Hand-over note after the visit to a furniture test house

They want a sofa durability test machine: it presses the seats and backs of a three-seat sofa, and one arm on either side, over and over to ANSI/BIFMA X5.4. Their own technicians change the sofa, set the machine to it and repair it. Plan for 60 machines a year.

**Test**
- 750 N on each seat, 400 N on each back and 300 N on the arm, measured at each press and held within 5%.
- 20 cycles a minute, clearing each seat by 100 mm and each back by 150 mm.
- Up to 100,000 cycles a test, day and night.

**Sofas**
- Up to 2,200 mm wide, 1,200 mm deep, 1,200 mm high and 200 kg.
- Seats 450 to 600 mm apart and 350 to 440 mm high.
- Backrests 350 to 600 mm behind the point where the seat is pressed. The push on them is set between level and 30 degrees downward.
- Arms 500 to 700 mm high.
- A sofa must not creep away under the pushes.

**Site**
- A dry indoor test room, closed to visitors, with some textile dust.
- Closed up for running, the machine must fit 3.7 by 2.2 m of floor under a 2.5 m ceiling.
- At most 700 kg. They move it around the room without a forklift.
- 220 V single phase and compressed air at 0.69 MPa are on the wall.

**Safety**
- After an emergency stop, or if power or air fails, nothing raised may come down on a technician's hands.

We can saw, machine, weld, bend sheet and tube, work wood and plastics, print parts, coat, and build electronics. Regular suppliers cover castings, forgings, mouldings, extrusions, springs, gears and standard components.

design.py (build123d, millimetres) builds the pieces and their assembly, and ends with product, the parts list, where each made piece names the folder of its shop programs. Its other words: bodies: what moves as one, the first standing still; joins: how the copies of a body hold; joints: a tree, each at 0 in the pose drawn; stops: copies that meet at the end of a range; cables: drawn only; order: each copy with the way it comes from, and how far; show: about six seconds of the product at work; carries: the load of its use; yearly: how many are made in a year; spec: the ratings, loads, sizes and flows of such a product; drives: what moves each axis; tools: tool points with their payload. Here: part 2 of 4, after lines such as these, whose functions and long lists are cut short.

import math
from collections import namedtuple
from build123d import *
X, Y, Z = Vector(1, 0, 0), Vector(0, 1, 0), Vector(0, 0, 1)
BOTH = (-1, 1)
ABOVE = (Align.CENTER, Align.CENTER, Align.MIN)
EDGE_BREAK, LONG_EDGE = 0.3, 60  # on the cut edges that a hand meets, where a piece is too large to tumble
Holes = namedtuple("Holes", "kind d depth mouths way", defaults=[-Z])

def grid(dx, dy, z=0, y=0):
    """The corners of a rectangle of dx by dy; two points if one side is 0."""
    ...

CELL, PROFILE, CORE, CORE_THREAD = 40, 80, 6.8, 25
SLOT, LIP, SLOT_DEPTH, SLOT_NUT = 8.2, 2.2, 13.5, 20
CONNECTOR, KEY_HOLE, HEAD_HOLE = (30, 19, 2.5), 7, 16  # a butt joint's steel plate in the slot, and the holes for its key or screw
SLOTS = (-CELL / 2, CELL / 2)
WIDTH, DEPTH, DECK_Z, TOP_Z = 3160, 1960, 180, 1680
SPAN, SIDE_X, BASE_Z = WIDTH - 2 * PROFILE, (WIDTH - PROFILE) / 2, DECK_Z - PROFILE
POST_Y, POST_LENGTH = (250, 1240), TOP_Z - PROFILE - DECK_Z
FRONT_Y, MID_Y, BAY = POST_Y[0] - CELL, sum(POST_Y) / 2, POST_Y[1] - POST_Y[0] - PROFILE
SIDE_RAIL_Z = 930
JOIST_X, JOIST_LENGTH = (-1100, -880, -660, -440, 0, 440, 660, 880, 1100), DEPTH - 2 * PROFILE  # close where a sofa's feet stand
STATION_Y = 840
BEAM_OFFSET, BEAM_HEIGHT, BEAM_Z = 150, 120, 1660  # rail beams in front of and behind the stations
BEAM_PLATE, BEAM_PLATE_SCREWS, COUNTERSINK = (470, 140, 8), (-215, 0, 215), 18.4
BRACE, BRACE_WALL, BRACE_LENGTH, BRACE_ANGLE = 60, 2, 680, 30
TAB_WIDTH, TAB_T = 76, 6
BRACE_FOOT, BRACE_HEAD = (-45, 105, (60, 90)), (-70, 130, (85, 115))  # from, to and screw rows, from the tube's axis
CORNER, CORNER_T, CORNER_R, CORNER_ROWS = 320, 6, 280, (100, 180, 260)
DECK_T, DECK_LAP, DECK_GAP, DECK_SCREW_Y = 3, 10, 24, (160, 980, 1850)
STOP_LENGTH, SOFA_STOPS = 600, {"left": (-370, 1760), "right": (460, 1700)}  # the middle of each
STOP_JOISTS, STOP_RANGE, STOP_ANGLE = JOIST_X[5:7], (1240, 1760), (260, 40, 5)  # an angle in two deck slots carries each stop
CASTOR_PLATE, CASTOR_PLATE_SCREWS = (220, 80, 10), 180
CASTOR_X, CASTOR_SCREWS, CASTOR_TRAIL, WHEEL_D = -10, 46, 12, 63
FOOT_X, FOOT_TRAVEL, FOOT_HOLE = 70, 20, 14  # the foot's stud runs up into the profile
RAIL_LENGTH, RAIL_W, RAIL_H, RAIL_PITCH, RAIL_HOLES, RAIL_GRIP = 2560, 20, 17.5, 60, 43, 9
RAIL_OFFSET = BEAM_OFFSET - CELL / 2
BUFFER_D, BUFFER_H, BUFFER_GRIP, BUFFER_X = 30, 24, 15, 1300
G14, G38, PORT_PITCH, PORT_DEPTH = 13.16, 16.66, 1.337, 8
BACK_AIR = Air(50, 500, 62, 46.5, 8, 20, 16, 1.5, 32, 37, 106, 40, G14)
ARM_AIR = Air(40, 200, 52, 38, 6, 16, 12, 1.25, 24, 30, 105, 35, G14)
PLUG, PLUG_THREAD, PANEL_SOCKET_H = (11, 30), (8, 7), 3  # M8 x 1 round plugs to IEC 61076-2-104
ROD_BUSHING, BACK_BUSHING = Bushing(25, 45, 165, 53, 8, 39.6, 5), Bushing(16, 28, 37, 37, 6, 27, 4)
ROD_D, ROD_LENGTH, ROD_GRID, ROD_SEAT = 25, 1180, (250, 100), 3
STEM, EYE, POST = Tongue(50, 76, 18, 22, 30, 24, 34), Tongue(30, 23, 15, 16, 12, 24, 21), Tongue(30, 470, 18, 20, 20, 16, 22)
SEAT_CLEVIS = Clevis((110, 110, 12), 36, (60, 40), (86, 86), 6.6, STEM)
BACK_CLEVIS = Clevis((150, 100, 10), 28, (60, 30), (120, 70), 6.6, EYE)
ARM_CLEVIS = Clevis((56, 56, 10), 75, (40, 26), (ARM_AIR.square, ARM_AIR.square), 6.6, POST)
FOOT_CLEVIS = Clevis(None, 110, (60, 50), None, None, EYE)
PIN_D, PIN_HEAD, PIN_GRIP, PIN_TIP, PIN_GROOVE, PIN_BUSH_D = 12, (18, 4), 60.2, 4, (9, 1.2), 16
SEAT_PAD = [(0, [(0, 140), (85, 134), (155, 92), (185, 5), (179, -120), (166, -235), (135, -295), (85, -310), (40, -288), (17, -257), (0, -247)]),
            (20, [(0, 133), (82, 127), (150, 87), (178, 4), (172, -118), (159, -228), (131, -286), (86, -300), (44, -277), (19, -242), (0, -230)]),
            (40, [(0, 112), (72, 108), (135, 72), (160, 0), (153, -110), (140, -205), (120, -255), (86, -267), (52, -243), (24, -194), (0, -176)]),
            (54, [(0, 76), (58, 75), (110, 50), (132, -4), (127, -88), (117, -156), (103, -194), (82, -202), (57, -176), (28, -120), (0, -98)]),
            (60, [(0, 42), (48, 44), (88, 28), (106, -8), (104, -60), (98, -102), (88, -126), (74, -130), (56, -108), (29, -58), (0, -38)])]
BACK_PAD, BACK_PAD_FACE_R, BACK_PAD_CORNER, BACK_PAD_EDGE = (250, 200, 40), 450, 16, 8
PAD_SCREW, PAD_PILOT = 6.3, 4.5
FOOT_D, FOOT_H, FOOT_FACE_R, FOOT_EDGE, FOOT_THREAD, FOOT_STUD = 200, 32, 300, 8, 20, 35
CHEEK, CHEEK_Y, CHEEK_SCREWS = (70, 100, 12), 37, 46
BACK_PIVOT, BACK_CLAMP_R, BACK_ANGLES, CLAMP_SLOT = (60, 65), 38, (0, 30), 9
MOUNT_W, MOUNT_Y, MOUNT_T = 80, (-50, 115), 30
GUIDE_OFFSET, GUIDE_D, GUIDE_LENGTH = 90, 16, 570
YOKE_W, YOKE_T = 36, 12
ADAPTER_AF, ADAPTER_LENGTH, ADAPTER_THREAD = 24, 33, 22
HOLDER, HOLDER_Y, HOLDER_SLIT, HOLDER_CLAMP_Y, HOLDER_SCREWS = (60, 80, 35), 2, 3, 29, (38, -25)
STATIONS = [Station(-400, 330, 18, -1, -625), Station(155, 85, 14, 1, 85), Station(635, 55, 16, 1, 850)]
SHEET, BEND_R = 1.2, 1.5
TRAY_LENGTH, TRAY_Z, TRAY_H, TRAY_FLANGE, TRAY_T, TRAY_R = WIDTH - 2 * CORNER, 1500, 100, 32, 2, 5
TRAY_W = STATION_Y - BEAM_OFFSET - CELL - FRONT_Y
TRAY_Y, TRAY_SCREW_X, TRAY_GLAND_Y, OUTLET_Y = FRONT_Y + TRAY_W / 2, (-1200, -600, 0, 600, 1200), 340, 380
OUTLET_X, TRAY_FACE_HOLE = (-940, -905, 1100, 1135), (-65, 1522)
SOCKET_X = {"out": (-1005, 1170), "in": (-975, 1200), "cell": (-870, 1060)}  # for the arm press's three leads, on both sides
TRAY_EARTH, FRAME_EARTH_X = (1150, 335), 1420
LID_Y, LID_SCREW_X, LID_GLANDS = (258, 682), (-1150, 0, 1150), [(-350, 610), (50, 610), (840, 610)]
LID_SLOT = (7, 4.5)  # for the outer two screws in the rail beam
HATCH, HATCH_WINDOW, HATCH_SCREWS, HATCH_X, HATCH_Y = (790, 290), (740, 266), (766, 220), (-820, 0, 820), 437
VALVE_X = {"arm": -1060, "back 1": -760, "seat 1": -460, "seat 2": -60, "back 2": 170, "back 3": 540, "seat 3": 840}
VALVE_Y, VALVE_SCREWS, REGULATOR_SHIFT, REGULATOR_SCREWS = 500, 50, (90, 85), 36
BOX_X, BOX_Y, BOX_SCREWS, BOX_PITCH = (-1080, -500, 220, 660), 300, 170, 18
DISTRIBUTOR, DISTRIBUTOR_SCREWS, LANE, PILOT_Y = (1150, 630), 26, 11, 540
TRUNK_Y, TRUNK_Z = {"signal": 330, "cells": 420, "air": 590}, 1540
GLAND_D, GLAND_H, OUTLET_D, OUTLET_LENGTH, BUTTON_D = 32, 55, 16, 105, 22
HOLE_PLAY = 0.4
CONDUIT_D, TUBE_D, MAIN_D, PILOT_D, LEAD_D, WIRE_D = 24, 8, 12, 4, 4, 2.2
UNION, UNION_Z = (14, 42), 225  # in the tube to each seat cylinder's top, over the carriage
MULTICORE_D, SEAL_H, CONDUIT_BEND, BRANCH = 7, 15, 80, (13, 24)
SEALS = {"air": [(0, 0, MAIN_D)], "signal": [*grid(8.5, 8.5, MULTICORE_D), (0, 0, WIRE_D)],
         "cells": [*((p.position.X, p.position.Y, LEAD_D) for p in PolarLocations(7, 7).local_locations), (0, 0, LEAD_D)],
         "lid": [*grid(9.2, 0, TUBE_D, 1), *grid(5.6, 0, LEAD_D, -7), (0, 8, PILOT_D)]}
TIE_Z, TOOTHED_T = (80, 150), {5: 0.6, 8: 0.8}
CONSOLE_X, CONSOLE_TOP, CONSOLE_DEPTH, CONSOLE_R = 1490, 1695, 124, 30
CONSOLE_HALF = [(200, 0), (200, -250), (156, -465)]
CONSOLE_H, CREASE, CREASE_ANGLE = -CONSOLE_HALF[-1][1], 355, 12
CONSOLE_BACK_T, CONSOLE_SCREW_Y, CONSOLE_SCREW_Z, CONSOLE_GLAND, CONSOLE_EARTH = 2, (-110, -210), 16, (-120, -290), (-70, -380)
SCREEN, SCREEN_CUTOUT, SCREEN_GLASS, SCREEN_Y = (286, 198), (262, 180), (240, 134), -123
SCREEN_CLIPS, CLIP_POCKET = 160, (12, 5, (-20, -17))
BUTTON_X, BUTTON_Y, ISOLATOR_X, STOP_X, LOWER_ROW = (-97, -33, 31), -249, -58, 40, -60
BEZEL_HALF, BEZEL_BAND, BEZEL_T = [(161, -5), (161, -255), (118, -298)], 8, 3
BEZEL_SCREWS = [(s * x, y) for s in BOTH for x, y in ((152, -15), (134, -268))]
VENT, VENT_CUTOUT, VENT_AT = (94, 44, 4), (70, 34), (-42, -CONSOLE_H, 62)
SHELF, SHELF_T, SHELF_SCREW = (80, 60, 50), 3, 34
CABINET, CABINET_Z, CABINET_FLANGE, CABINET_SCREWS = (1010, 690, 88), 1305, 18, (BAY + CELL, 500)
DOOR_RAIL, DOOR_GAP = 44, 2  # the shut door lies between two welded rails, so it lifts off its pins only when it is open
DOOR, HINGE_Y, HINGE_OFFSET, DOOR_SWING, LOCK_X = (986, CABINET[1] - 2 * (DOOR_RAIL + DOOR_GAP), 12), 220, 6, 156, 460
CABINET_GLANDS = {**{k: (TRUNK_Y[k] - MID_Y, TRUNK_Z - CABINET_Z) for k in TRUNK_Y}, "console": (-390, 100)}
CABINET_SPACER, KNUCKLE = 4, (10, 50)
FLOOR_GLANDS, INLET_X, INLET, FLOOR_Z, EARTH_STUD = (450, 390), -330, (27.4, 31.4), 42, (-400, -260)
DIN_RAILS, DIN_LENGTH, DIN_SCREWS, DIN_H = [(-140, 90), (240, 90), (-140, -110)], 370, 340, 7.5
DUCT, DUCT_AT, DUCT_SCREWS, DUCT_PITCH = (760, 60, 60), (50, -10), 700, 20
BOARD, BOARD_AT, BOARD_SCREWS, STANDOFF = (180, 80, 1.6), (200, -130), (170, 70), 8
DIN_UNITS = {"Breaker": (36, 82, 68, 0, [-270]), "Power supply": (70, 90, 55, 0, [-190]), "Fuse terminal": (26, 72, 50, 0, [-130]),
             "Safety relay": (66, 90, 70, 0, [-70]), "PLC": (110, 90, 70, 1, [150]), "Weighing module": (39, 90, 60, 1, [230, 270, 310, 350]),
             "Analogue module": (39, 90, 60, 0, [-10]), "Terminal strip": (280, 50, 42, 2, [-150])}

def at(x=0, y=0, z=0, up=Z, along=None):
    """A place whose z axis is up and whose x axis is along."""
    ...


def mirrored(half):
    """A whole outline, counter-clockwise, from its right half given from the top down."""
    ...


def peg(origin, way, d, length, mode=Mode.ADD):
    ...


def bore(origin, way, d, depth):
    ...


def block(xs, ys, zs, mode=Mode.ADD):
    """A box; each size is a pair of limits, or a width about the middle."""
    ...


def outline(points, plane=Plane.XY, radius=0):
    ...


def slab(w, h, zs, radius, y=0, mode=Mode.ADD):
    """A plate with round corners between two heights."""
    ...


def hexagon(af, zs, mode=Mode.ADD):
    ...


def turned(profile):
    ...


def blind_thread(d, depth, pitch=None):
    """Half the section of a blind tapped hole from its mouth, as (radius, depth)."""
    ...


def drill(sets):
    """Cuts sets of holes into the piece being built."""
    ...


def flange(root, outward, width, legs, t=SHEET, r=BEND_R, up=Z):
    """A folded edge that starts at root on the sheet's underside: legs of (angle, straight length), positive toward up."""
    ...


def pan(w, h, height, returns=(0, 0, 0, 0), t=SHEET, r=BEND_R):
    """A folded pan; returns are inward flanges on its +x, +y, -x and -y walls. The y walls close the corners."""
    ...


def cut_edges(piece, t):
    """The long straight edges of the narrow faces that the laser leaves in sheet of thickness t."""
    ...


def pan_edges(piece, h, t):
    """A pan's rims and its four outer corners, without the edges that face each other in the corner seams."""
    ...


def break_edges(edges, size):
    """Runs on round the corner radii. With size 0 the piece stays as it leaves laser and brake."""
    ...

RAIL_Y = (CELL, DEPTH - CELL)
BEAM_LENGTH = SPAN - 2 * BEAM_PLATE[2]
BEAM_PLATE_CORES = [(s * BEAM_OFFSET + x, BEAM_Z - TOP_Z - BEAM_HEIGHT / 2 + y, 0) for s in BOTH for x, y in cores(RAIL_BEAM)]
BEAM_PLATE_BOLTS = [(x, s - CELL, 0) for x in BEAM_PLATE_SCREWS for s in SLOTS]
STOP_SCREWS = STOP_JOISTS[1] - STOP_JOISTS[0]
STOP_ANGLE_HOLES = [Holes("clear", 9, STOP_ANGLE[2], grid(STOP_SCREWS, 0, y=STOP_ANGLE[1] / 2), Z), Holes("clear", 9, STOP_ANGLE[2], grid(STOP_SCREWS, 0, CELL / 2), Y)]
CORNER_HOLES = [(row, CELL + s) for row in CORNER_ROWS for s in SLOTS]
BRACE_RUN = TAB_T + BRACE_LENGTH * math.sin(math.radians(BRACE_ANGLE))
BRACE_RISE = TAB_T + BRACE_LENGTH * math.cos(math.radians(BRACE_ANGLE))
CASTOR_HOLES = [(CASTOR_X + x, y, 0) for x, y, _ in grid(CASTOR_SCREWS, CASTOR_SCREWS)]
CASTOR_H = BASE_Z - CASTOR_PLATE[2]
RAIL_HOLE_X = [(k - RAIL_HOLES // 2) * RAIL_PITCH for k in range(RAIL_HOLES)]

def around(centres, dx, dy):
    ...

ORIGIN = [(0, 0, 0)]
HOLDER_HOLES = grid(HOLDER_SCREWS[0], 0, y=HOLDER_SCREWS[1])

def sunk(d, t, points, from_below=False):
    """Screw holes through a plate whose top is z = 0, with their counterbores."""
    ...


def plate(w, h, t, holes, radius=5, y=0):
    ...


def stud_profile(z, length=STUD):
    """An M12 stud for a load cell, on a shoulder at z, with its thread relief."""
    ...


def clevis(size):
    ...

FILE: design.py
def make_arm_fork():
    return clevis(ARM_CLEVIS)


def make_foot_block():
    return clevis(FOOT_CLEVIS)


PIN_R, PIN_LENGTH = PIN_D / 2 - 0.015, PIN_GRIP + PIN_GROOVE[1] + PIN_TIP


def make_pad_pin():
    with BuildPart() as piece:
        peg((0, 0, 0), -Z, 2 * PIN_R, PIN_LENGTH)
        peg((0, 0, 0), Z, *PIN_HEAD)
        chamfer([piece.edges().sort_by(Axis.Z)[k] for k in (0, -1)], 1)
        bore((0, 0, -PIN_GRIP), -Z, PIN_D, PIN_GROOVE[1])
        peg((0, 0, -PIN_GRIP), -Z, *PIN_GROOVE)
    return piece.part


SEAT_PAD_HOLES = [Holes("counterbore", PAD_PILOT, 36, grid(*SEAT_CLEVIS.screws))]
BACK_PAD_HOLES = [Holes("counterbore", PAD_PILOT, 30, grid(*BACK_CLEVIS.screws))]


def make_seat_pad():
    with BuildPart() as piece:
        for depth, half in SEAT_PAD:
            with BuildSketch(Plane.XY.offset(-depth)):
                with BuildLine():
                    Spline(*half, tangents=(X, -X), tangent_scalars=(1, 1))
                    mirror(about=Plane.YZ)
                make_face()
        loft()
        drill(SEAT_PAD_HOLES)
    return piece.part


def make_back_pad():
    w, h, t = BACK_PAD
    with BuildPart() as piece:
        slab(w, h, (-t - 1, 0), BACK_PAD_CORNER)
        peg((0, -h, BACK_PAD_FACE_R - t), Y, 2 * BACK_PAD_FACE_R, 2 * h, Mode.INTERSECT)
        fillet(piece.faces().sort_by(Axis.Z)[0].edges(), BACK_PAD_EDGE)
        drill(BACK_PAD_HOLES)
    return piece.part


def make_arm_foot():
    r = FOOT_D / 2
    rim = FOOT_FACE_R - math.sqrt(FOOT_FACE_R ** 2 - r ** 2) - FOOT_H
    with BuildPart() as piece:
        with BuildSketch(Plane.XZ) as section:
            with BuildLine():
                Polyline((0, -FOOT_H), (0, 0), (r, 0), (r, rim))
                RadiusArc((r, rim), (0, -FOOT_H), FOOT_FACE_R)
            make_face()
            fillet(section.vertices().group_by(Axis.X)[-1].sort_by(Axis.Y)[0], FOOT_EDGE)
        revolve(axis=Axis.Z)
        chamfer(piece.edges().sort_by(Axis.Z)[-1], 1)
        drill([Holes("tap", 12, FOOT_THREAD, ORIGIN)])
    return piece.part


# ======== Back unit and arm unit

CHEEK_PIVOT = (BACK_PIVOT[0] - CHEEK_Y, BACK_PIVOT[1])
CHEEK_HOLES = [Holes("fit", 10, CHEEK[2], [(*CHEEK_PIVOT, 0)]), Holes("tap", 6, 14, grid(CHEEK_SCREWS, 0, -CHEEK[2] / 2), Y)]
SLOT_SHORTER = math.degrees((CLAMP_SLOT - 8) / 2 / BACK_CLAMP_R)  # the M8 screw meets the slot's ends at the two end angles
CHEEK_ARC = (-90 - BACK_ANGLES[1] + SLOT_SHORTER, BACK_ANGLES[1] - BACK_ANGLES[0] - 2 * SLOT_SHORTER)
GUIDE = [(0, GUIDE_OFFSET, 0)]
MOUNT_HOLES = [Holes("fit", BACK_AIR.spigot, MOUNT_T, ORIGIN), Holes("fit", BACK_BUSHING.outside, MOUNT_T, GUIDE), *sunk(8, MOUNT_T, grid(BACK_AIR.square, BACK_AIR.square), True),
               Holes("tap", 4, 12, around(GUIDE, BACK_BUSHING.square, BACK_BUSHING.square)),
               *(Holes("tap", 8, 14, [(s * MOUNT_W / 2, y, -MOUNT_T / 2) for y in (0, -BACK_CLAMP_R)], -s * X) for s in BOTH)]
YOKE_HOLES = [Holes("clear", BACK_AIR.thread + 0.5, YOKE_T, ORIGIN), Holes("clear", 9, YOKE_T, GUIDE), Holes("seat", GUIDE_D + 0.1, ROD_SEAT, GUIDE)]
HOLDER_JAW = (HOLDER[0] - HOLDER_SLIT) / 2
POST_HOLDER_HOLES = [Holes("fit", POST.d + 0.04, HOLDER[2], ORIGIN), *sunk(8, HOLDER[2], HOLDER_HOLES),
                     *(Holes(kind, d, HOLDER_JAW, [(s * HOLDER[0] / 2, HOLDER_CLAMP_Y, -HOLDER[2] / 2)], -s * X) for s, kind, d in ((1, "clear", 9), (-1, "tap through", 8)))]


def make_cheek():
    w, h, t = CHEEK
    with BuildPart() as piece:
        block(w, (0, h), (-t, 0))
        fillet(piece.edges().filter_by(Axis.Z).group_by(Axis.Y)[-1], 8)
        with BuildSketch():
            with BuildLine(mode=Mode.PRIVATE):
                arc = CenterArc(CHEEK_PIVOT, BACK_CLAMP_R, *CHEEK_ARC)
            SlotArc(arc, CLAMP_SLOT)
        extrude(amount=t, dir=-Z, mode=Mode.SUBTRACT)
        drill(CHEEK_HOLES)
    return piece.part


def make_cylinder_mount():
    return plate(MOUNT_W, MOUNT_Y[1] - MOUNT_Y[0], MOUNT_T, MOUNT_HOLES, y=sum(MOUNT_Y) / 2)


def make_yoke():
    return plate(YOKE_W, GUIDE_OFFSET + YOKE_W, YOKE_T, YOKE_HOLES, 10, GUIDE_OFFSET / 2)


def adapter(air):
    with BuildPart() as piece:
        hexagon(ADAPTER_AF, (0, ADAPTER_LENGTH))
        turned([(0, ADAPTER_LENGTH), *stud_profile(ADAPTER_LENGTH)])
        revolve(outline([(0, 0), *blind_thread(air.thread, ADAPTER_THREAD, air.pitch)], Plane.XZ), Axis.Z, mode=Mode.SUBTRACT)
    return piece.part


def make_back_adapter():
    return adapter(BACK_AIR)


def make_arm_adapter():
    return adapter(ARM_AIR)


def make_post_holder():
    w, h, t = HOLDER
    with BuildPart() as piece:
        slab(w, h, (-t, 0), 4, HOLDER_Y)
        drill(POST_HOLDER_HOLES)
        block(HOLDER_SLIT, (0, h), (-t, 0), Mode.SUBTRACT)
    return piece.part


# ======== Valve tray

def floor_screws():
    """Where the tray's units are screwed to its floor, in the machine's x and y."""
    centres = [((x, VALVE_Y), VALVE_SCREWS) for x in VALVE_X.values()] + [((x, BOX_Y), BOX_SCREWS) for x in BOX_X] + [(DISTRIBUTOR, DISTRIBUTOR_SCREWS)]
    centres += [((x + REGULATOR_SHIFT[0], VALVE_Y + REGULATOR_SHIFT[1]), REGULATOR_SCREWS) for x in VALVE_X.values()]
    return [(x + s * spacing / 2, y) for (x, y), spacing in centres for s in BOTH]


TRAY_REAR_SCREW_Z = BEAM_Z - BEAM_HEIGHT + CELL / 2
ALL_SOCKET_X = [x for pair in SOCKET_X.values() for x in pair]


def make_valve_tray(edge=EDGE_BREAK):
    def floor(d, points):
        return Holes("clear", d, TRAY_T, [(x, y - TRAY_Y, 0) for x, y in points], Z)

    hangers = [(x, FRONT_Y + CELL / 2) for x in TRAY_SCREW_X]
    with BuildPart() as piece:
        pan(TRAY_LENGTH, TRAY_W, TRAY_H, (0, 0, 0, TRAY_FLANGE), TRAY_T, TRAY_R)
        drill([floor(4.5, floor_screws()), floor(5, [TRAY_EARTH]), floor(GLAND_D + HOLE_PLAY, [(s.gland_x, TRAY_GLAND_Y) for s in STATIONS]),
               floor(OUTLET_D + HOLE_PLAY, [(x, OUTLET_Y) for x in (*OUTLET_X, *ALL_SOCKET_X)]),
               floor(16, hangers),  # the driver passes these to the screws in the flange
               Holes("clear", 9, TRAY_T, [(x, y - TRAY_Y, TRAY_H) for x, y in hangers]),
               Holes("clear", 8, TRAY_T, [(TRAY_FACE_HOLE[0], -TRAY_W / 2, TRAY_FACE_HOLE[1] - TRAY_Z)], Y),
               Holes("clear", 9, TRAY_T, [(x, TRAY_W / 2, TRAY_REAR_SCREW_Z - TRAY_Z) for x in TRAY_SCREW_X], -Y),
               Holes("clear", GLAND_D + HOLE_PLAY, TRAY_T, [(TRAY_LENGTH / 2, y - TRAY_Y, TRUNK_Z - TRAY_Z) for y in TRUNK_Y.values()], -X)])
        break_edges(pan_edges(piece, TRAY_W, TRAY_T), edge)
    return piece.part


LID_STEP = TOP_Z - BEAM_Z
LID_FRONT_SCREWS = [(x, POST_Y[0] + CELL / 2, 0) for x in LID_SCREW_X]
LID_REAR_SCREWS = [(x, STATION_Y - BEAM_OFFSET - CELL / 2, -LID_STEP) for x in LID_SCREW_X]
HATCHES = [(x, HATCH_Y, 0) for x in HATCH_X]


def make_tray_lid(edge=EDGE_BREAK):
    """Stays on with its glands and tubes. The valves and plugs are reached through three hatches, which lie in front of the carriages' way."""
    bend, folds, skirt = SHEET + BEND_R, SHEET + 2 * TRAY_R, TRAY_W - PROFILE - 4
    half, middle, rear = TRAY_LENGTH / 2 - bend, TRAY_Y + PROFILE / 2, FRONT_Y + TRAY_W + 4
    with BuildPart() as piece:
        block(2 * half - 4, (LID_Y[0], rear), (0, SHEET))
        block(2 * half, (middle - skirt / 2, middle + skirt / 2), (0, SHEET))
        for s in BOTH:
            flange((s * half, middle, 0), s * X, skirt, [(-90, PROFILE - BEND_R - 1)])
        flange((0, rear, 0), Y, 2 * half - 4, [(-90, LID_STEP - folds), (90, LID_Y[1] - rear - folds)], SHEET, TRAY_R)
        with BuildSketch(), Locations(*HATCHES):
            RectangleRounded(*HATCH_WINDOW, 10)
        extrude(amount=SHEET, mode=Mode.SUBTRACT)
        left, centre, right = LID_REAR_SCREWS
        with BuildSketch(Plane.XY.offset(-LID_STEP)), Locations(left[:2], right[:2]):
            SlotOverall(*LID_SLOT)
        extrude(amount=SHEET, mode=Mode.SUBTRACT)
        holes = ((9, LID_FRONT_SCREWS), (4.5, [centre]), (5.4, around(HATCHES, *HATCH_SCREWS)), (GLAND_D + HOLE_PLAY, [(*p, 0) for p in LID_GLANDS]))
        drill([Holes("clear", d, SHEET, points, Z) for d, points in holes])
        break_edges(cut_edges(piece, SHEET).filter_by(Plane.XY), edge)  # the beams cover the skirts' upright edges
    return piece.part


def make_tray_hatch(edge=EDGE_BREAK):
    with BuildPart() as piece:
        slab(*HATCH, (0, SHEET), 6)
        drill([Holes("clear", 4.5, SHEET, grid(*HATCH_SCREWS), Z)])
        break_edges(cut_edges(piece, SHEET), edge)
    return piece.part


def make_gland():
    r = GLAND_D / 2
    with BuildPart() as piece:
        turned([(0, -12), (r, -12), (r, 0), (r + 2, 6), (r + 2, 20), (r + 5, 22), (r + 5, GLAND_H - 12), (r, GLAND_H), (0, GLAND_H)])
        hexagon(40, (0, 7))
        Hole(CONDUIT_D / 2)
    return piece.part


def gland_seal(kind):
    with BuildPart() as piece:
        Cylinder(CONDUIT_D / 2, SEAL_H, align=ABOVE)
        for u, v, d in SEALS[kind]:
            bore((u, v, 0), Z, d, SEAL_H)
    return piece.part


def make_console_conduit():
    """From the corner of its way, into the cabinet's gland along +x and into the console's along -y."""
    across = WIDTH / 2 + CABINET_SPACER - CONSOLE_X - CONSOLE_GLAND[0]
    forward = MID_Y + CABINET_GLANDS["console"][0] - FRONT_Y + CORNER_T
    short = GLAND_H - SEAL_H
    with BuildPart() as piece:
        with BuildLine():
            FilletPolyline((across - short, 0), (0, 0), (0, short - forward), radius=CONDUIT_BEND)
        with BuildSketch(Plane.YZ.offset(across - short)):
            Circle(CONDUIT_D / 2)
            Circle(CONDUIT_D / 2 - 1.5, mode=Mode.SUBTRACT)
        sweep()
    return piece.part


def make_small_gland():
    with BuildPart() as piece:
        turned([(0, -8), (8, -8), (8, 5), (10, 7), (10, 19), (7.5, 25), (0, 25)])
        hexagon(20, (0, 3.5))
        Hole(5)
    return piece.part


def make_panel_socket():
    with BuildPart() as piece:
        peg((0, 0, 0), -Z, OUTLET_D, 10)
        hexagon(19, (0, PANEL_SOCKET_H))
        peg((0, 0, PANEL_SOCKET_H), Z, *PLUG_THREAD)
    return piece.part


def make_socket_cap():
    with BuildPart() as piece:
        Cylinder(PLUG[0] / 2, PLUG_THREAD[1] + 4, align=ABOVE)
        bore((0, 0, 0), Z, PLUG_THREAD[0], PLUG_THREAD[1] + 2)
    return piece.part


def make_tube_union():
    d, length = UNION
    with BuildPart() as piece:
        Cylinder(d / 2 - 1.5, length)
        for s in BOTH:
            peg((0, 0, s * length / 2), -s * Z, d, 14)
            bore((0, 0, s * length / 2), -s * Z, TUBE_D, 16)
        Hole(2.5)
    return piece.part


def make_air_outlet():
    with BuildPart() as piece:
        turned([(0, -14), (OUTLET_D / 2, -14), (OUTLET_D / 2, 0), (7, 20), (4.5, 22), (4.5, 58), (7, 60), (12, 70), (12, 90), (7, 96), (7, OUTLET_LENGTH), (0, OUTLET_LENGTH)])
        hexagon(19, (0, 6))
        block(6, (-22, 0), (68, 92))
        Hole(2.5)
    return piece.part


def socket(origin, way, tube=TUBE_D):
    """A push-in fitting whose mouth is at origin and faces way."""
    peg(origin, -way, tube + 2.6, 12)
    bore(origin, -way, tube, 10)


VALVE_PORTS = {"P": (0, 29, 26), "A": (9, -29, 26), "B": (-9, -29, 26), "X": (48, 0, 8), "coil": (-62, -34, 28)}
REGULATOR_PORTS = {"in": (36, 0, 13), "out": (-36, 0, 13), "plug": (0, -36, 75)}


def make_solenoid_valve():
    with BuildPart() as piece:
        block(74, 37, (0, 15))  # the base, with the pilot port
        block(70, 35, (15, 37))
        block((-78, -35), 29, (16, 39))
        block((-73, -51), (VALVE_PORTS["coil"][1], 0), (18, 38))
        for port, way in (("P", Y), ("A", -Y), ("B", -Y)):
            socket(VALVE_PORTS[port], way)
        socket(VALVE_PORTS["X"], X, PILOT_D)
        for s in BOTH:
            peg((s * 18, 17, 26), Y, 11, 12)  # silencers
        drill([Holes("counterbore", 4, 9, grid(VALVE_SCREWS, 0), Z)])
    return piece.part


def make_air_branch():
    pitch, length = BRANCH
    with BuildPart() as piece:
        peg((0, 0, 0), -Z, TUBE_D, 10)
        slab(2 * pitch + 1, pitch + 1, (0, length), 6)
        for mouth in grid(pitch, 0, length):
            bore(mouth, -Z, TUBE_D, 10)
    return piece.part


def make_pressure_regulator():
    with BuildPart() as piece:
        slab(50, 50, (0, 34), 4)
        slab(48, 48, (34, 95), 6)
        socket(REGULATOR_PORTS["in"], X)
        socket(REGULATOR_PORTS["out"], -X)
        peg(REGULATOR_PORTS["plug"], Y, 12, 13)
        drill([Holes("counterbore", 4, 8, grid(REGULATOR_SCREWS, 0), Z)])
    return piece.part


def distributor_port(k):
    return (-31, 0, 12 + LANE * k)


def pilot_port(k):
    return (BOTH[k % 2] * 6, -23, 34 + 8 * (k // 2))


DISTRIBUTOR_INLET = (31, 0, TRUNK_Z - TRAY_Z - TRAY_T)


def make_air_distributor():
    with BuildPart() as piece:
        slab(40, 24, (0, 90), 2)
        for k in range(len(VALVE_X)):
            socket(distributor_port(k), -X)
        for k in range(len(VALVE_X) + len(STATIONS)):
            socket(pilot_port(k), -Y, PILOT_D)
        socket(DISTRIBUTOR_INLET, X, MAIN_D)
        drill([Holes("counterbore", 4, 9, grid(DISTRIBUTOR_SCREWS, 0), Z)])
    return piece.part


def box_port(k):
    return ((k - 3.5) * BOX_PITCH, 25, 14)


def make_junction_box():
    with BuildPart() as piece:
        slab(BOX_SCREWS + 16, 30, (0, 26), 4)
        for k in range(8):
            peg(box_port(k), -Y, 10, 11)
        drill([Holes("counterbore", 4, 9, grid(BOX_SCREWS, 0), Z)])
    return piece.part


CONDUIT_OFFSET = (ROD_D + CONDUIT_D) / 2 + 2


def make_cable_tie():
    with BuildPart() as piece:
        for y, d in ((0, ROD_D), (-CONDUIT_OFFSET, CONDUIT_D + 1)):
            peg((0, y, 0), Z, d + 2.6, 5)
        for y, d in ((0, ROD_D), (-CONDUIT_OFFSET, CONDUIT_D + 1)):
            bore((0, y, 0), Z, d, 5)
    return piece.part


# ======== Console

def console_outline(inset=0):
    with BuildSketch() as sketch:
        add(outline(mirrored(CONSOLE_HALF), radius=CONSOLE_R))
        if inset:
            offset(amount=-inset)
    return sketch.sketch


FACE_Z = CONSOLE_DEPTH - SHEET
LOWER_FACE = Pos(0, -CREASE, FACE_Z - BEND_R) * Rot(CREASE_ANGLE, 0, 0) * Pos(0, 0, BEND_R + SHEET)
CONSOLE_W = 2 * CONSOLE_HALF[0][0]
SHELL_EARTH = (CONSOLE_EARTH[0], -CONSOLE_H, 25)


def make_console_face(edge=EDGE_BREAK):
    with BuildPart() as piece:
        block(CONSOLE_W + 2, (-CREASE, 1), (FACE_Z, CONSOLE_DEPTH))
        flange((0, -CREASE, FACE_Z), -Y, CONSOLE_W + 2, [(-CREASE_ANGLE, CONSOLE_H - CREASE + 10)])
        extrude(console_outline(), CONSOLE_DEPTH + 1, dir=Z, mode=Mode.INTERSECT)
        slab(*SCREEN_CUTOUT, (0, CONSOLE_DEPTH), 1, SCREEN_Y, Mode.SUBTRACT)
        drill([Holes("clear", BUTTON_D + HOLE_PLAY, SHEET, [(x, BUTTON_Y, CONSOLE_DEPTH) for x in BUTTON_X]), Holes("clear", 3.4, SHEET, [(*p, CONSOLE_DEPTH) for p in BEZEL_SCREWS])])
        with Locations(LOWER_FACE), Locations((ISOLATOR_X, LOWER_ROW), (STOP_X, LOWER_ROW)):
            Hole((BUTTON_D + HOLE_PLAY) / 2, 2 * SHEET)
        break_edges(cut_edges(piece, SHEET).group_by(Axis.Z)[-1].sort_by(Axis.Y)[-1], edge)  # all round the front
    return piece.part


def make_console_wall(edge=EDGE_BREAK):
    with BuildPart() as piece:
        extrude(console_outline(), FACE_Z, dir=Z)
        extrude(console_outline(SHEET), FACE_Z, dir=Z, mode=Mode.SUBTRACT)
        split(bisect_by=Plane(LOWER_FACE).offset(-SHEET), keep=Keep.BOTTOM)
        block(0.4, (-CONSOLE_H - 1, -CREASE), (0, FACE_Z), Mode.SUBTRACT)  # welded seam
        drill([Holes("clear", 4.5, CONSOLE_W, [(CONSOLE_W / 2, y, CONSOLE_SCREW_Z) for y in CONSOLE_SCREW_Y], -X), Holes("clear", 5, SHEET, [SHELL_EARTH], Y)])
        with Locations(at(*VENT_AT, Y)):
            Box(*VENT_CUTOUT, SHEET, align=ABOVE, mode=Mode.SUBTRACT)
        break_edges(cut_edges(piece, SHEET).group_by(Axis.Z)[0], edge)  # the rear rim; the front one is welded to the face
    return piece.part


def make_console_vent():
    w, h = VENT_CUTOUT[0] / 2 - 0.1, VENT_CUTOUT[1] / 2 - 0.1
    with BuildPart() as piece:
        extrude(outline(mirrored([(w, 0), (w, -SHEET), (w + 0.6, -SHEET), (w, -6)]), Plane.XZ), h, both=True)
        block(2 * w - 2.4, 2 * h - 2.4, (-6, 0), Mode.SUBTRACT)
        slab(*VENT[:2], (0, VENT[2]), 3)
        with GridLocations(6, 0, 11, 1):
            block(2.5, 2 * h - 6, (0, VENT[2]), Mode.SUBTRACT)
    return piece.part


def make_console_back(edge=EDGE_BREAK):
    t, inside = CONSOLE_BACK_T, CONSOLE_W / 2 - SHEET
    middle, width = sum(CONSOLE_SCREW_Y) / 2, CONSOLE_SCREW_Y[0] - CONSOLE_SCREW_Y[1] + 30
    corner = (WIDTH / 2 - CONSOLE_X, TOP_Z - CONSOLE_TOP)
    with BuildPart() as piece:
        extrude(console_outline(SHEET + 0.5), t, dir=Z)
        for s in BOTH:
            block((s * (inside - 3 * t), s * inside), (middle - width / 2 - 3, middle + width / 2 + 3), (0, t), Mode.SUBTRACT)
            block((s * (inside - 3 * t), s * (inside - 2 * t)), (middle - width / 2, middle + width / 2), (0, t))
            flange((s * (inside - 2 * t), middle, 0), s * X, width, [(90, CONSOLE_SCREW_Z + 6)], t, t)
        drill([Holes("clear", 5.4, CONSOLE_W, [(CONSOLE_W / 2, y, CONSOLE_SCREW_Z) for y in CONSOLE_SCREW_Y], -X),
               Holes("clear", 9, t, [(corner[0] - u, corner[1] - v, t) for p in CORNER_HOLES for u, v in (p, p[::-1])]),
               Holes("clear", GLAND_D + HOLE_PLAY, t, [(*CONSOLE_GLAND, t)]), Holes("clear", 5, t, [(*CONSOLE_EARTH, t)])])
        break_edges(cut_edges(piece, t).group_by(Axis.Z)[0], edge)  # on the outside
    return piece.part


def make_console_bezel():
    with BuildPart() as piece:
        with BuildSketch():
            rim = Polygon(*mirrored(BEZEL_HALF), align=None)
            offset(rim, -BEZEL_BAND, mode=Mode.SUBTRACT)
            with Locations(*BEZEL_SCREWS):
                Circle(7)
                Circle(1.7, mode=Mode.SUBTRACT)
        extrude(amount=BEZEL_T)
    return piece.part


def make_console_bracket():
    """On the post's face, with its shelf at y = 0 under the console."""
    w, reach, drop = SHELF
    with BuildPart() as piece:
        block(w, (-drop, -2 * SHELF_T), (0, SHELF_T))
        flange((0, -2 * SHELF_T, 0), Y, w, [(90, reach - 2 * SHELF_T)], SHELF_T, SHELF_T)
        drill([Holes("clear", 9, SHELF_T, grid(CELL, 0, SHELF_T, -SHELF_SCREW))])
    return piece.part


SCREEN_DEPTH, BUTTON_DEPTH, ISOLATOR_DEPTH = 38, 42, 60


def make_touchscreen():
    with BuildPart() as piece:
        slab(*SCREEN, (0, 6), 5)
        chamfer(piece.edges().group_by(Axis.Z)[-1], 2)
        slab(SCREEN[0] - 24, SCREEN[1] - 24, (5, 6), 3, mode=Mode.SUBTRACT)
        block(*SCREEN_GLASS, (3, 6), Mode.SUBTRACT)
        slab(SCREEN_CUTOUT[0] - 0.6, SCREEN_CUTOUT[1] - 0.6, (-SCREEN_DEPTH, 0), 3)
        w, deep, heights = CLIP_POCKET
        with Locations(*grid(SCREEN_CLIPS, SCREEN_CUTOUT[1])):
            block(w + 0.2, 2 * deep, heights, Mode.SUBTRACT)
    return piece.part


def make_panel_clip():
    """Hooks into the screen's side and bears on the back of the console's face."""
    w, deep, heights = CLIP_POCKET
    with BuildPart() as piece:
        block(w, (-deep, 10), heights)
        peg((0, 5.5, -SHEET), -Z, 5, 26)
    return piece.part


def make_screen_glass():
    with BuildPart() as piece:
        block(*SCREEN_GLASS, (3, 4.5))
    return piece.part


def make_push_button():
    with BuildPart() as piece:
        turned([(0, -BUTTON_DEPTH), (10, -BUTTON_DEPTH), (10, -14), (BUTTON_D / 2, -14), (BUTTON_D / 2, 0), (15.5, 0), (15, 7), (12.5, 7), (12, 11), (0, 12)])
    return piece.part


def make_stop_button():
    with BuildPart() as piece:
        turned([(0, -BUTTON_DEPTH), (10, -BUTTON_DEPTH), (10, -14), (BUTTON_D / 2, -14), (BUTTON_D / 2, 0), (15, 0), (15, 10), (10, 12), (10, 20), (21, 20), (21, 33), (0, 33)])
        fillet(piece.edges().filter_by(GeomType.CIRCLE).sort_by(Axis.Z)[-1], 7)
        bore((0, 0, 33), -Z, 15, 1)
    return piece.part


def make_isolator_plate():
    with BuildPart() as piece:
        slab(70, 70, (0, 7), 4)
        peg((0, 0, 0), -Z, BUTTON_D, 10)
    return piece.part


def make_isolator_knob():
    with BuildPart() as piece:
        peg((0, 0, 7), Z, 36, 9)
        slab(11, 48, (8, 32), 4, -3)
    return piece.part


def make_isolator_body():
    with BuildPart() as piece:
        slab(46, 46, (-ISOLATOR_DEPTH, -10), 5)
    return piece.part


# ======== Cabinet

CABINET_CLINCH = [(x + s * DIN_SCREWS / 2, y) for x, y in DIN_RAILS for s in BOTH] + [(DUCT_AT[0] + s * DUCT_SCREWS / 2, DUCT_AT[1]) for s in BOTH]
BOARD_HOLES = [(BOARD_AT[0] + x, BOARD_AT[1] + y) for x, y, _ in grid(*BOARD_SCREWS)]


def make_cabinet(edge=EDGE_BREAK):
    w, h, depth = CABINET
    back = [(9, [p[:2] for p in grid(*CABINET_SCREWS)]), (GLAND_D + HOLE_PLAY, CABINET_GLANDS.values()), (5.4, CABINET_CLINCH), (4.2, BOARD_HOLES), (5, [EARTH_STUD])]
    with BuildPart() as piece:
        pan(w, h, depth, (CABINET_FLANGE, 0, CABINET_FLANGE, 0))
        drill([Holes("clear", d, SHEET, [(*p, SHEET) for p in points]) for d, points in back])
        for x, d in zip(FLOOR_GLANDS, (GLAND_D, OUTLET_D)):
            bore((x, -h / 2, FLOOR_Z), Y, d + HOLE_PLAY, SHEET)
        with Locations(at(INLET_X, -h / 2, FLOOR_Z, Y)):
            Box(*INLET, SHEET, align=ABOVE, mode=Mode.SUBTRACT)
        break_edges(pan_edges(piece, h, SHEET), edge)
    return piece.part


def make_cabinet_door(edge=EDGE_BREAK):
    with BuildPart() as piece:
        pan(*DOOR)
        bore((LOCK_X, 0, 0), Z, BUTTON_D + HOLE_PLAY, SHEET)
        bore((EARTH_STUD[0], -EARTH_STUD[1] - 60, 0), Z, 5, SHEET)
        break_edges(cut_edges(piece, SHEET), edge)
    return piece.part


def make_door_rail():
    with BuildPart() as piece:
        pan(DOOR[0], DOOR_RAIL, DOOR[2])
    return piece.part


def make_hinge_pin_half():
    with BuildPart() as piece:
        peg((0, 0, 0), -Z, *KNUCKLE)
        block(6, (-HINGE_OFFSET, 0), (-KNUCKLE[1], 0))
        peg((0, 0, 0), Z, 5.9, 18)
    return piece.part


def make_hinge_eye_half():
    with BuildPart() as piece:
        peg((0, 0, 0), Z, *KNUCKLE)
        block((-HINGE_OFFSET, 0), 6, (0, KNUCKLE[1]))
        bore((0, 0, 0), Z, 6, 20)
    return piece.part


def make_lock_housing():
    with BuildPart() as piece:
        turned([(7, 4), (13, 4), (14, 0), (BUTTON_D / 2, 0), (BUTTON_D / 2, -13), (7, -13)])
    return piece.part


TONGUE_Z = -DOOR[2] - SHEET


def make_lock_plug():
    with BuildPart() as piece:
        turned([(0, 6), (9, 6), (9, 4), (6.95, 4), (6.95, TONGUE_Z), (0, TONGUE_Z)])
        block(2, 12, (2, 6), Mode.SUBTRACT)
    return piece.part


def make_lock_tongue():
    with BuildPart() as piece:
        extrude(outline([(-10, -9), (38, -9), (38, 9), (-10, 9)], Plane.XY.offset(TONGUE_Z), 5), 3, dir=-Z)
    return piece.part


def make_din_rail():
    """EN 60715 top-hat rail, 35 x 7.5."""
    with BuildPart() as piece:
        extrude(outline(mirrored([(12.5, 1), (12.5, DIN_H), (17.5, DIN_H), (17.5, DIN_H - 1), (13.5, DIN_H - 1), (13.5, 0)]), Plane.YZ), DIN_LENGTH / 2, both=True)
        drill([Holes("clear", 4.5, 1, grid(DIN_SCREWS, 0, 1))])
    return piece.part


def din_unit(name):
    """A unit that clips over the lips of the 35 mm rail, with a row of terminal screws on each shoulder."""
    w, h, depth = DIN_UNITS[name][:3]
    shoulder = depth - 14
    half = [(h / 2 - 16, depth), (h / 2 - 16, shoulder), (h / 2, shoulder), (h / 2, -4), (18, -4), (17, -1.05), (17.6, -1.05), (17.6, 0)]
    with BuildPart() as piece:
        extrude(outline(mirrored(half), Plane.YZ), w / 2, both=True)
        with Locations((0, 0, shoulder)), GridLocations(10, h - 16, int(w // 10), 2):
            Hole(2.5, 4)
    return piece.part

def make_wire_duct():
    length, w, h = DUCT
    with BuildPart() as piece:
        block(length, w, (0, h))
        block(length, w - 3, (1.5, h), Mode.SUBTRACT)
        with Locations((0, 0, 10)), GridLocations(DUCT_PITCH, 0, length // DUCT_PITCH, 1):
            Box(12, w, h, align=ABOVE, mode=Mode.SUBTRACT)
        drill([Holes("clear", 4.5, 1.5, grid(DUCT_SCREWS, 0, 1.5))])
    return piece.part


def make_relay_board():
    with BuildPart() as piece:
        Box(*BOARD, align=ABOVE)
        drill([Holes("clear", 3.2, BOARD[2], grid(*BOARD_SCREWS, BOARD[2]))])
    return piece.part


INLET_DEPTH = 22


def make_mains_inlet():
    w, h = INLET[0] / 2 - 0.1, INLET[1] / 2 - 0.1
    with BuildPart() as piece:
        extrude(outline(mirrored([(w, 0), (w, -SHEET), (w + 0.6, -SHEET), (w, -6), (w, -INLET_DEPTH)]), Plane.XZ), h, both=True)
        slab(31, 35, (0, 3), 2)
        slab(24, 16, (-14, 3), 3, 5, Mode.SUBTRACT)
        slab(25, 8, (3, 4), 1, -10)  # fuse drawer
    return piece.part


# ======== Air preparation: x to the rear, y up, z out from the bracket

AIR_UNIT_Y, AIR_UNIT_Z, AIR_AXIS, AIR_SCREWS, AIR_BODY, AIR_BRACKET_T = 1100, 650, 27, 30, 50, 3
NIPPLE_HEX = (19, 7)  # the nipple between filter and dump valve
DUMP_X = AIR_BODY + NIPPLE_HEX[1]
AIR_POST_X, BOWL_THREAD = POST_Y[1] - AIR_UNIT_Y, 30
DUMP_PORTS = {"out": (DUMP_X + 8, 37, AIR_AXIS + 12), "coil": (DUMP_X - 8, 66, AIR_AXIS - 8)}


def make_air_bracket():
    with BuildPart() as piece:
        extrude(outline([(-30, -35), (AIR_POST_X + 36, -35), (AIR_POST_X + 36, 35), (-30, 35)], radius=5), AIR_BRACKET_T, dir=Z)
        drill([Holes("clear", 9, AIR_BRACKET_T, [(AIR_POST_X + s, 0, 0) for s in SLOTS], Z),
               Holes("clear", 4.5, AIR_BRACKET_T, around([(0, 0, 0), (DUMP_X, 0, 0)], 0, AIR_SCREWS), Z)])
    return piece.part


def make_filter_head():
    with BuildPart() as piece:
        slab(AIR_BODY, 54, (0, 2 * AIR_AXIS), 6)
        peg((0, 27, AIR_AXIS), Y, 30, 45)
        bore((0, -27, AIR_AXIS), Y, BOWL_THREAD, 10)
        peg((0, 0, 2 * AIR_AXIS), Z, 14, 8)
        peg((0, 0, 2 * AIR_AXIS + 8), Z, 46, 24)
        bore((0, 0, 2 * AIR_AXIS + 32), -Z, 40, 2)
        socket((-AIR_BODY / 2 - 11, 0, AIR_AXIS), -X, MAIN_D)
        bore((AIR_BODY / 2, 0, AIR_AXIS), -X, G38, PORT_DEPTH + 2)
        drill([Holes("counterbore", 4, 9, grid(0, AIR_SCREWS), Z)])
    return piece.part


def make_filter_bowl():
    with BuildPart() as piece:
        Cylinder(24, 100, align=ABOVE)
        fillet(piece.edges().sort_by(Axis.Z)[-1], 10)
        peg((0, 0, 100), Z, 10, 10)
        peg((0, 0, 0), -Z, BOWL_THREAD, 8)
        with Locations(*((0, 0, z) for z in range(24, 90, 18))), PolarLocations(24, 4):
            Box(4, 6, 11, mode=Mode.SUBTRACT)  # sight slots in the guard
    return piece.part


def make_air_nipple():
    af, length = NIPPLE_HEX
    with BuildPart() as piece:
        peg((0, 0, -PORT_DEPTH), Z, G38, length + 2 * PORT_DEPTH)
        chamfer(piece.edges().filter_by(GeomType.CIRCLE), 1)
        hexagon(af, (0, length))
        Hole(5)
    return piece.part


def make_dump_valve():
    with BuildPart() as piece:
        block((DUMP_X - AIR_BODY / 2, DUMP_X + AIR_BODY / 2), 52, (0, 2 * AIR_AXIS))
        bore((DUMP_X - AIR_BODY / 2, 0, AIR_AXIS), X, G38, PORT_DEPTH + 2)
        peg(DUMP_PORTS["coil"], -Y, 26, 41)
        socket(DUMP_PORTS["out"], Y, MAIN_D)
        peg((DUMP_X, -26, AIR_AXIS), -Y, 18, 30)
        drill([Holes("counterbore", 4, 9, around([(DUMP_X, 0, 0)], 0, AIR_SCREWS), Z)])
    return piece.part


# ======== Standard fasteners

SOCKET = {3: 2.5, 4: 3, 5: 4, 6: 5, 8: 6, 10: 8, 12: 10}
CAP_HEAD = {3: 5.5, 4: 7, 5: 8.5, 6: 10, 8: 13, 10: 16, 12: 18}
BUTTON_HEAD = {3: (5.7, 1.65, 2), 4: (7.6, 2.2, 2.5), 6: (10.5, 3.3, 4), 8: (14, 4.4, 5), PAD_SCREW: (12, 4.6, 4)}


def shank(d, length):
    return [(0, -length), (d / 2 - 0.5, -length), (d / 2, 0.5 - length), (d / 2, 0)]


def cap_screw(d, length):
    r = CAP_HEAD[d] / 2
    with BuildPart() as piece:
        turned([*shank(d, length), (r, 0), (r, d), (0, d)])
        hexagon(SOCKET[d], (d / 2, d), Mode.SUBTRACT)
    return piece.part


def button_screw(d, length):
    across, h, key = BUTTON_HEAD[d]
    with BuildPart() as piece:
        with BuildSketch(Plane.XZ):
            with BuildLine():
                Polyline((0.65 * key, h), (0, h), *shank(d, length), (across / 2, 0), (across / 2, 0.15 * h))
                RadiusArc((0.65 * key, h), (across / 2, 0.15 * h), 0.6 * across)
            make_face()
        revolve(axis=Axis.Z)
        hexagon(key, (0.4 * h, h), Mode.SUBTRACT)
    return piece.part


def countersunk_screw(d, length):
    r = 1.12 * d
    with BuildPart() as piece:
        turned([*shank(d, length)[:-1], (d / 2, d / 2 - r), (r, 0), (0, 0)])
        hexagon(BUTTON_HEAD[d][2], (-d / 2, 0), Mode.SUBTRACT)
    return piece.part


def make_pivot_screw():
    """ISO 7379 shoulder screw, from its shoulder."""
    top = CHEEK[2] + 0.2
    with BuildPart() as piece:
        turned([*shank(8, 11), (4.98, 0), (4.98, top), (8, top), (8, top + 7), (0, top + 7)])
        hexagon(5, (top + 3, top + 7), Mode.SUBTRACT)
    return piece.part


def nut(d, af, h):
    with BuildPart() as piece:
        hexagon(af, (0, h))
        Hole(d / 2)
    return piece.part


def make_clinch_nut():
    with BuildPart() as piece:
        turned([(2, -0.9), (2.7, -0.9), (2.7, 0), (3.95, 0), (3.95, 2), (2, 2)])
    return piece.part


def make_foot_stud():
    with BuildPart() as piece:
        Cylinder(6, FOOT_STUD)
        chamfer(piece.edges().filter_by(GeomType.CIRCLE), 1)
    return piece.part


def make_earth_stud():
    with BuildPart() as piece:
        Cylinder(2.5, 12, align=ABOVE)
    return piece.part


def make_pin_clip():
    with BuildPart() as piece:
        Cylinder(9.25, 1.1, align=ABOVE)
        Hole(PIN_GROOVE[0] / 2)
        block((0, 10), 7.6, (0, 1.1), Mode.SUBTRACT)
    return piece.part


# ======== Where every copy stands, what it moves with, and when it goes in

PLACES, BODIES, JOINS, JOINTS, STOPS, DRIVES, TOOLS, GROUPS = {}, {"frame": []}, [], [], [], [], [], []
PORTS = {}  # where tubes and leads end: name -> (body, place whose z axis points along the line, away from the part)


def put(piece, place, body="frame"):
    PLACES.setdefault(piece, []).append(place)
    BODIES.setdefault(body, []).append(name := f"{piece}-{len(PLACES[piece])}")
    return name


def axis_of(place, way=Z):
    return (place * Pos(way)).position - place.position


def step(names, way=Z, travel=200):
    return {"put": [names] if isinstance(names, str) else names, "from": way, "travel": travel}


def fit(piece, places, body="frame", travel=60, way=Z):
    """Copies that all go in along one of their own axes."""
    return step([put(piece, place, body) for place in places], axis_of(places[0], way), travel)


def screws(size, places, body="frame", head="Cap", further=0):
    return fit(f"{head} screw {size}", places, body, int(size.split("x")[1]) + 14 + further)


def group(name, steps, way=Z, travel=200):
    """Built aside, then brought in as one."""
    GROUPS.append(name)
    name = f"{name} {GROUPS.count(name)}"
    return [{"group": name, "steps": steps}, step("@" + name, way, travel)]


def join(placed, other, how):
    JOINS.extend([name, other, how] for name in placed["put"])
    return placed


def on(frame, points, up=Z, lift=0):
    return [frame * at(*p, up) * Pos(0, 0, lift) for p in points]


def joint(name, kind, parent, child, place, way, limits=None, **more):
    JOINTS.append({"name": name, "type": kind, "on": parent, "moves": child, "at": place.position, "axis": way, **({"range": limits} if limits else {}), **more})


def stop(name, limits, *pairs):
    STOPS.extend({"joint": name, "at": end, "between": list(pair)} for end, pair in zip(limits, pairs * 2))


def bar(piece, place, nuts=(), way=Z, travel=200, more=(), ends=(), body="frame"):
    """A profile, with its slot nuts slid in from one end beforehand. more: other nuts, as (piece, place, body). ends: the steps that fit its connectors."""
    name, along = put(piece, place, body), axis_of(place)
    loads = [put(kind, at(*p.position, axis_of(p), along), owner) for kind, p, owner in [*(("Slot nut M8", p, body) for p in nuts), *more]]
    steps = [step(loads, along, WIDTH)] * bool(loads) + list(ends)
    return group(piece.lower(), [{"put": [name]}, *steps], way, travel) if steps else [step(name, way, travel)]


def raised(places, by):
    return [place * Pos(0, 0, by) for place in places]


def near(places, x=None, y=None):
    """Those places that lie on the profile at this x or y."""
    return [p for p in places if all(c is None or abs(v - c) <= CELL + 0.1 for v, c in zip(p.position, (x, y)))]


# ---- Frame
BASE_SIDES = ("Base side left", "Base side right")
BEAM_Y = [STATION_Y + s * BEAM_OFFSET for s in BOTH]
CASTORS = [at(s * (WIDTH - CASTOR_PLATE[0]) / 2, y, BASE_Z, -Z, (s or -out) * X) for y, out in zip(RAIL_Y, BOTH) for s in (-1, 0, 1)]
CASTOR_NUTS = [p for place in CASTORS for p in on(place, grid(CASTOR_PLATE_SCREWS, CELL))]
DECK_NUTS = [at(x, y, DECK_Z) for x in JOIST_X if x for y in DECK_SCREW_Y]
STOP_ANGLES = {name: at(math.copysign(sum(STOP_JOISTS) / 2, x), y + CELL, DECK_Z + DECK_T) for name, (x, y) in SOFA_STOPS.items()}
STOP_NUTS = {name: on(place, STOP_ANGLE_HOLES[0].mouths, lift=-DECK_T) for name, place in STOP_ANGLES.items()}
CORNERS = [at(s * WIDTH / 2, y + out * CELL, TOP_Z, out * Y, -s * X if s * out < 0 else -Z) for y, out in zip(POST_Y, BOTH) for s in BOTH]
CORNER_NUTS = [on(place, [(*q, 0) for p in CORNER_HOLES for q in (p, p[::-1])]) for place in CORNERS]
TRAY_NUTS = [[at(x, FRONT_Y + CELL / 2, TOP_Z - PROFILE, -Z) for x in TRAY_SCREW_X], [at(x, FRONT_Y + TRAY_W, TRAY_REAR_SCREW_Z, -Y) for x in TRAY_SCREW_X]]
LID_AT, FRAME_EARTH = at(0, 0, TOP_Z), at(FRAME_EARTH_X, POST_Y[0] + CELL / 2, TOP_Z - PROFILE, -Z)
LID_NUTS = on(LID_AT, LID_FRONT_SCREWS)
RAILS = [at(0, STATION_Y + s * RAIL_OFFSET, BEAM_Z) for s in BOTH]
BUFFERS = [at(x, STATION_Y + y, BEAM_Z) for x, y, _ in grid(2 * BUFFER_X, 2 * RAIL_OFFSET)]
CABINET_AT, CONSOLE_AT = at(WIDTH / 2 + CABINET_SPACER, MID_Y, CABINET_Z, X), at(CONSOLE_X, FRONT_Y - CORNER_T, CONSOLE_TOP, -Y)
SHELF_AT, AIR_AT = at(SIDE_X, FRONT_Y, CONSOLE_TOP - CONSOLE_H, -Y), at(WIDTH / 2, AIR_UNIT_Y, AIR_UNIT_Z, X)
CABINET_NUTS, SHELF_NUTS = on(CABINET_AT, grid(*CABINET_SCREWS, -CABINET_SPACER)), on(SHELF_AT, grid(CELL, 0, y=-SHELF_SCREW))
AIR_NUTS = on(AIR_AT, [(AIR_POST_X + s, 0, 0) for s in SLOTS])


def brace_places(side, k):
    """Tube, foot plate and head plate of the brace on post k (0 front, 1 rear), and the slot nuts under the two plates."""
    x, inward = side * SIDE_X, -BOTH[k]
    face = POST_Y[k] + inward * CELL
    foot, head = at(x, face + inward * BRACE_RUN, DECK_Z, Z, inward * X), at(x, face, DECK_Z + BRACE_RISE, inward * Y, -inward * X)
    tube = foot * Pos(0, 0, TAB_T) * Rot(0, 0, 90) * Rot(0, -BRACE_ANGLE, 0)
    return tube, foot, head, *(on(place, [(s, y, 0) for s in SLOTS for y in size[2]]) for place, size in ((foot, BRACE_FOOT), (head, BRACE_HEAD)))


def connectors(points, up, along):
    """A plate and a screw on each of these cores. The next profile's slot slides over them along this way; then they are tightened to 20 N m through its key holes."""
    plates = [at(*p, up, along) * Pos(0, 0, LIP) for p in points]
    return [fit("Connector plate", plates), screws("M8x20", raised(plates, CONNECTOR[2]), head="Button")]


def build_base():
    z = DECK_Z - CELL
    steps = []
    for x in JOIST_X:
        ends = [s for y, out in zip(RAIL_Y, BOTH) for s in connectors([(x, y - out * CELL, z + v) for v in SLOTS], out * Y, X)]
        sliding = [("Stop nut M8", p, f"{name} stop angle") for name, row in STOP_NUTS.items() for p in near(row, x=x)]
        steps += bar("Joist", at(x, PROFILE, z, Y), near(DECK_NUTS, x=x), more=sliding, ends=ends)
    for y, out in zip(RAIL_Y, BOTH):
        steps += bar("Base rail", at(out * SPAN / 2, y, z, -out * X, out * Y), [p for p in near(CASTOR_NUTS, y=y) if abs(p.position.X) < SPAN / 2], X, SPAN)
    for side, piece in zip(BOTH, BASE_SIDES):
        x = side * SIDE_X
        steps += connectors([(side * SPAN / 2, y + u, z + v) for y in RAIL_Y for u in SLOTS for v in SLOTS], side * X, Y)
        steps += bar(piece, at(x, 0, z, Y), near(CASTOR_NUTS, x=x) + brace_places(side, 0)[3] + brace_places(side, 1)[3], Y, DEPTH)
        for k, y in enumerate(POST_Y):
            nuts = [p for p in near(sum(CORNER_NUTS, CABINET_NUTS + SHELF_NUTS + AIR_NUTS), x, y) if p.position.Z < TOP_Z - PROFILE]
            ends = connectors(around([(x, y, DECK_Z)], CELL, CELL), -Z, Y)
            steps += bar("Post", at(x, y, DECK_Z, Z, BOTH[k] * Y), nuts + brace_places(side, k)[4], BOTH[k] * Y, (y, DEPTH - y)[k] + PROFILE, ends=ends)
    for place in CASTORS:
        under = place * Pos(0, 0, CASTOR_PLATE[2])
        fork = under * Pos(CASTOR_X, 0, 0) * Rot(180, 0, 0)
        castor = [put("Castor fork", fork), put("Castor wheel", fork * at(-CASTOR_TRAIL, 0, WHEEL_D / 2 - CASTOR_H, Y))]
        foot = [fit("Levelling foot", [under * at(FOOT_X, 0, CASTOR_H, -Z)]), fit("Thin nut M12", [under * Pos(FOOT_X, 0, 0)], way=-Z)]
        steps += group("castor set", [fit("Castor plate", [place]), step(castor, -Z), screws("M6x12", on(under, CASTOR_HOLES, lift=4), head="Button")], -Z, 30)
        steps += [screws("M8x20", on(under, grid(CASTOR_PLATE_SCREWS, CELL))), *group("foot", foot, -Z)]
    steps = group("base", steps)  # built on trestles
    steps += [fit("Deck plate", [at(0, 0, DECK_Z), at(0, 0, DECK_Z + DECK_T, -Z, -X)], travel=POST_LENGTH + 20), screws("M8x12", raised(DECK_NUTS, DECK_T), head="Button")]
    for side in BOTH:
        x = side * SIDE_X
        ends = [s for y, out in zip(POST_Y, BOTH) for s in connectors([(x + u, y - out * CELL, SIDE_RAIL_Z) for u in SLOTS], out * Y, Z)]
        steps += bar("Side rail", at(x, POST_Y[0] + CELL, SIDE_RAIL_Z, Y), travel=TOP_Z - SIDE_RAIL_Z, ends=ends)
        for k in (0, 1):
            tube, foot, head, *nuts = brace_places(side, k)
            brace = put("Brace", tube)  # TIG welded
            steps += group("brace", [{"put": [brace]}, join(fit("Brace foot", [foot], way=-Z), brace, "weld"), join(fit("Brace head", [head], way=-Z), brace, "weld")], side * X)
            steps += [screws("M8x16", raised(row, TAB_T)) for row in nuts]
    return steps


def build_sofa_stop(name):
    """The angle slides in the deck's slots to the sofa's depth, and the stop slides on the angle out to the sofa's rear foot."""
    (x, y), heel, shoe, body = SOFA_STOPS[name], STOP_ANGLES[name], f"{name} stop angle", f"{name} stop"
    middle, nuts = at(x, y, DECK_Z + DECK_T + CELL / 2), on(heel, STOP_ANGLE_HOLES[1].mouths, Y)
    steps = bar("Sofa stop", middle * at(-STOP_LENGTH / 2, 0, 0, X), more=[("Slot nut M8", p, shoe) for p in nuts], body=body)
    (rail,), held = (s["put"] for s in steps[0]["steps"])
    caps = [join(fit("Stop cap", [middle * at(s * STOP_LENGTH / 2, 0, 0, s * X)], body), rail, "press") for s in BOTH]
    strips = join(fit(f"Slot strip {STOP_LENGTH}", on(middle, [(-STOP_LENGTH / 2, s, CELL / 2) for s in SLOTS]), body, 15), rail, "snap")
    angle, deck = put("Stop angle", heel, shoe), f"Deck plate-{1 + (x < 0)}"
    down, across = (screws("M8x16", raised(row, STOP_ANGLE[2]), shoe, "Button") for row in (raised(STOP_NUTS[name], DECK_T), nuts))
    limits = [end - y for end in STOP_RANGE]
    joint(f"{body} depth", "slide", "frame", shoe, heel, Y, limits, holds_by=[angle, deck])
    stop(f"{body} depth", limits, (BODIES[shoe][0], deck))
    limits = [heel.position.X - x + s * (STOP_LENGTH - STOP_SCREWS - SLOT_NUT) / 2 for s in BOTH]
    joint(f"{body} reach", "slide", shoe, body, middle, X, limits, holds_by=[angle, rail])
    stop(f"{body} reach", limits, *((held[k], caps[k]["put"][0]) for k in (1, 0)))
    return [*steps, strips, *caps, step(angle), down, across]


def build_top():
    z = TOP_Z - CELL
    nuts = [p for p in sum(CORNER_NUTS, []) if p.position.Z > TOP_Z - PROFILE] + sum(TRAY_NUTS, [*LID_NUTS, *BUFFERS, FRAME_EARTH])
    steps = []
    for y, out, rail in zip(BEAM_Y, BOTH, RAILS):
        steps += bar("Rail beam", at(out * BEAM_LENGTH / 2, y, BEAM_Z - BEAM_HEIGHT / 2, -out * X, -out * Y), near(nuts, y=y), more=[("Slot bar", rail, "frame")])
    for side in BOTH:
        face = at(side * SPAN / 2, STATION_Y, TOP_Z, -side * X, -side * Y)
        bolts = on(face, BEAM_PLATE_BOLTS)  # six screws a beam at 20 N m hold 550 N m of twist; the back presses give 230
        steps += [fit("Beam plate", [face], way=-Z), screws("M8x25", on(face, BEAM_PLATE_CORES, -Z, 1.12 * 8 - COUNTERSINK / 2), head="Countersunk"),
                  *bar("Top side", at(side * SIDE_X, POST_Y[0] + CELL, z, Y, side * X), bolts, side * X), screws("M8x20", raised(bolts, BEAM_PLATE[2]))]
    on_posts = [at(side * (SIDE_X + SLOTS[1]), y + s, TOP_Z - PROFILE + LIP) for side in BOTH for y in POST_Y for s in SLOTS]
    for y, out in zip(POST_Y, BOTH):
        steps += connectors([(side * (SIDE_X + SLOTS[0]), y - out * CELL, z + s) for side in BOTH for s in SLOTS], out * Y, X)
        plates = [("Connector plate", p, "frame") for p in near(on_posts, y=y)]
        steps += bar("Top beam", at(-out * WIDTH / 2, y, z, out * X, out * Y), near(nuts, y=y), X, WIDTH, plates)
    steps = [*group("top frame", steps), screws("M8x20", raised(on_posts, CONNECTOR[2]), head="Button", further=PROFILE)]
    for k in (0, 2, 3):  # the front right one goes on with the console
        steps += [fit("Corner plate", [CORNERS[k]]), screws("M8x16", raised(CORNER_NUTS[k], CORNER_T), head="Button")]
    return [*steps, fit("Linear rail", RAILS), screws("M5x16", [rail * Pos(x, 0, RAIL_GRIP) for rail in RAILS for x in RAIL_HOLE_X]),
            fit("Toothed washer M8", [FRAME_EARTH]), screws("M8x10", raised([FRAME_EARTH], TOOTHED_T[8]), head="Button")]
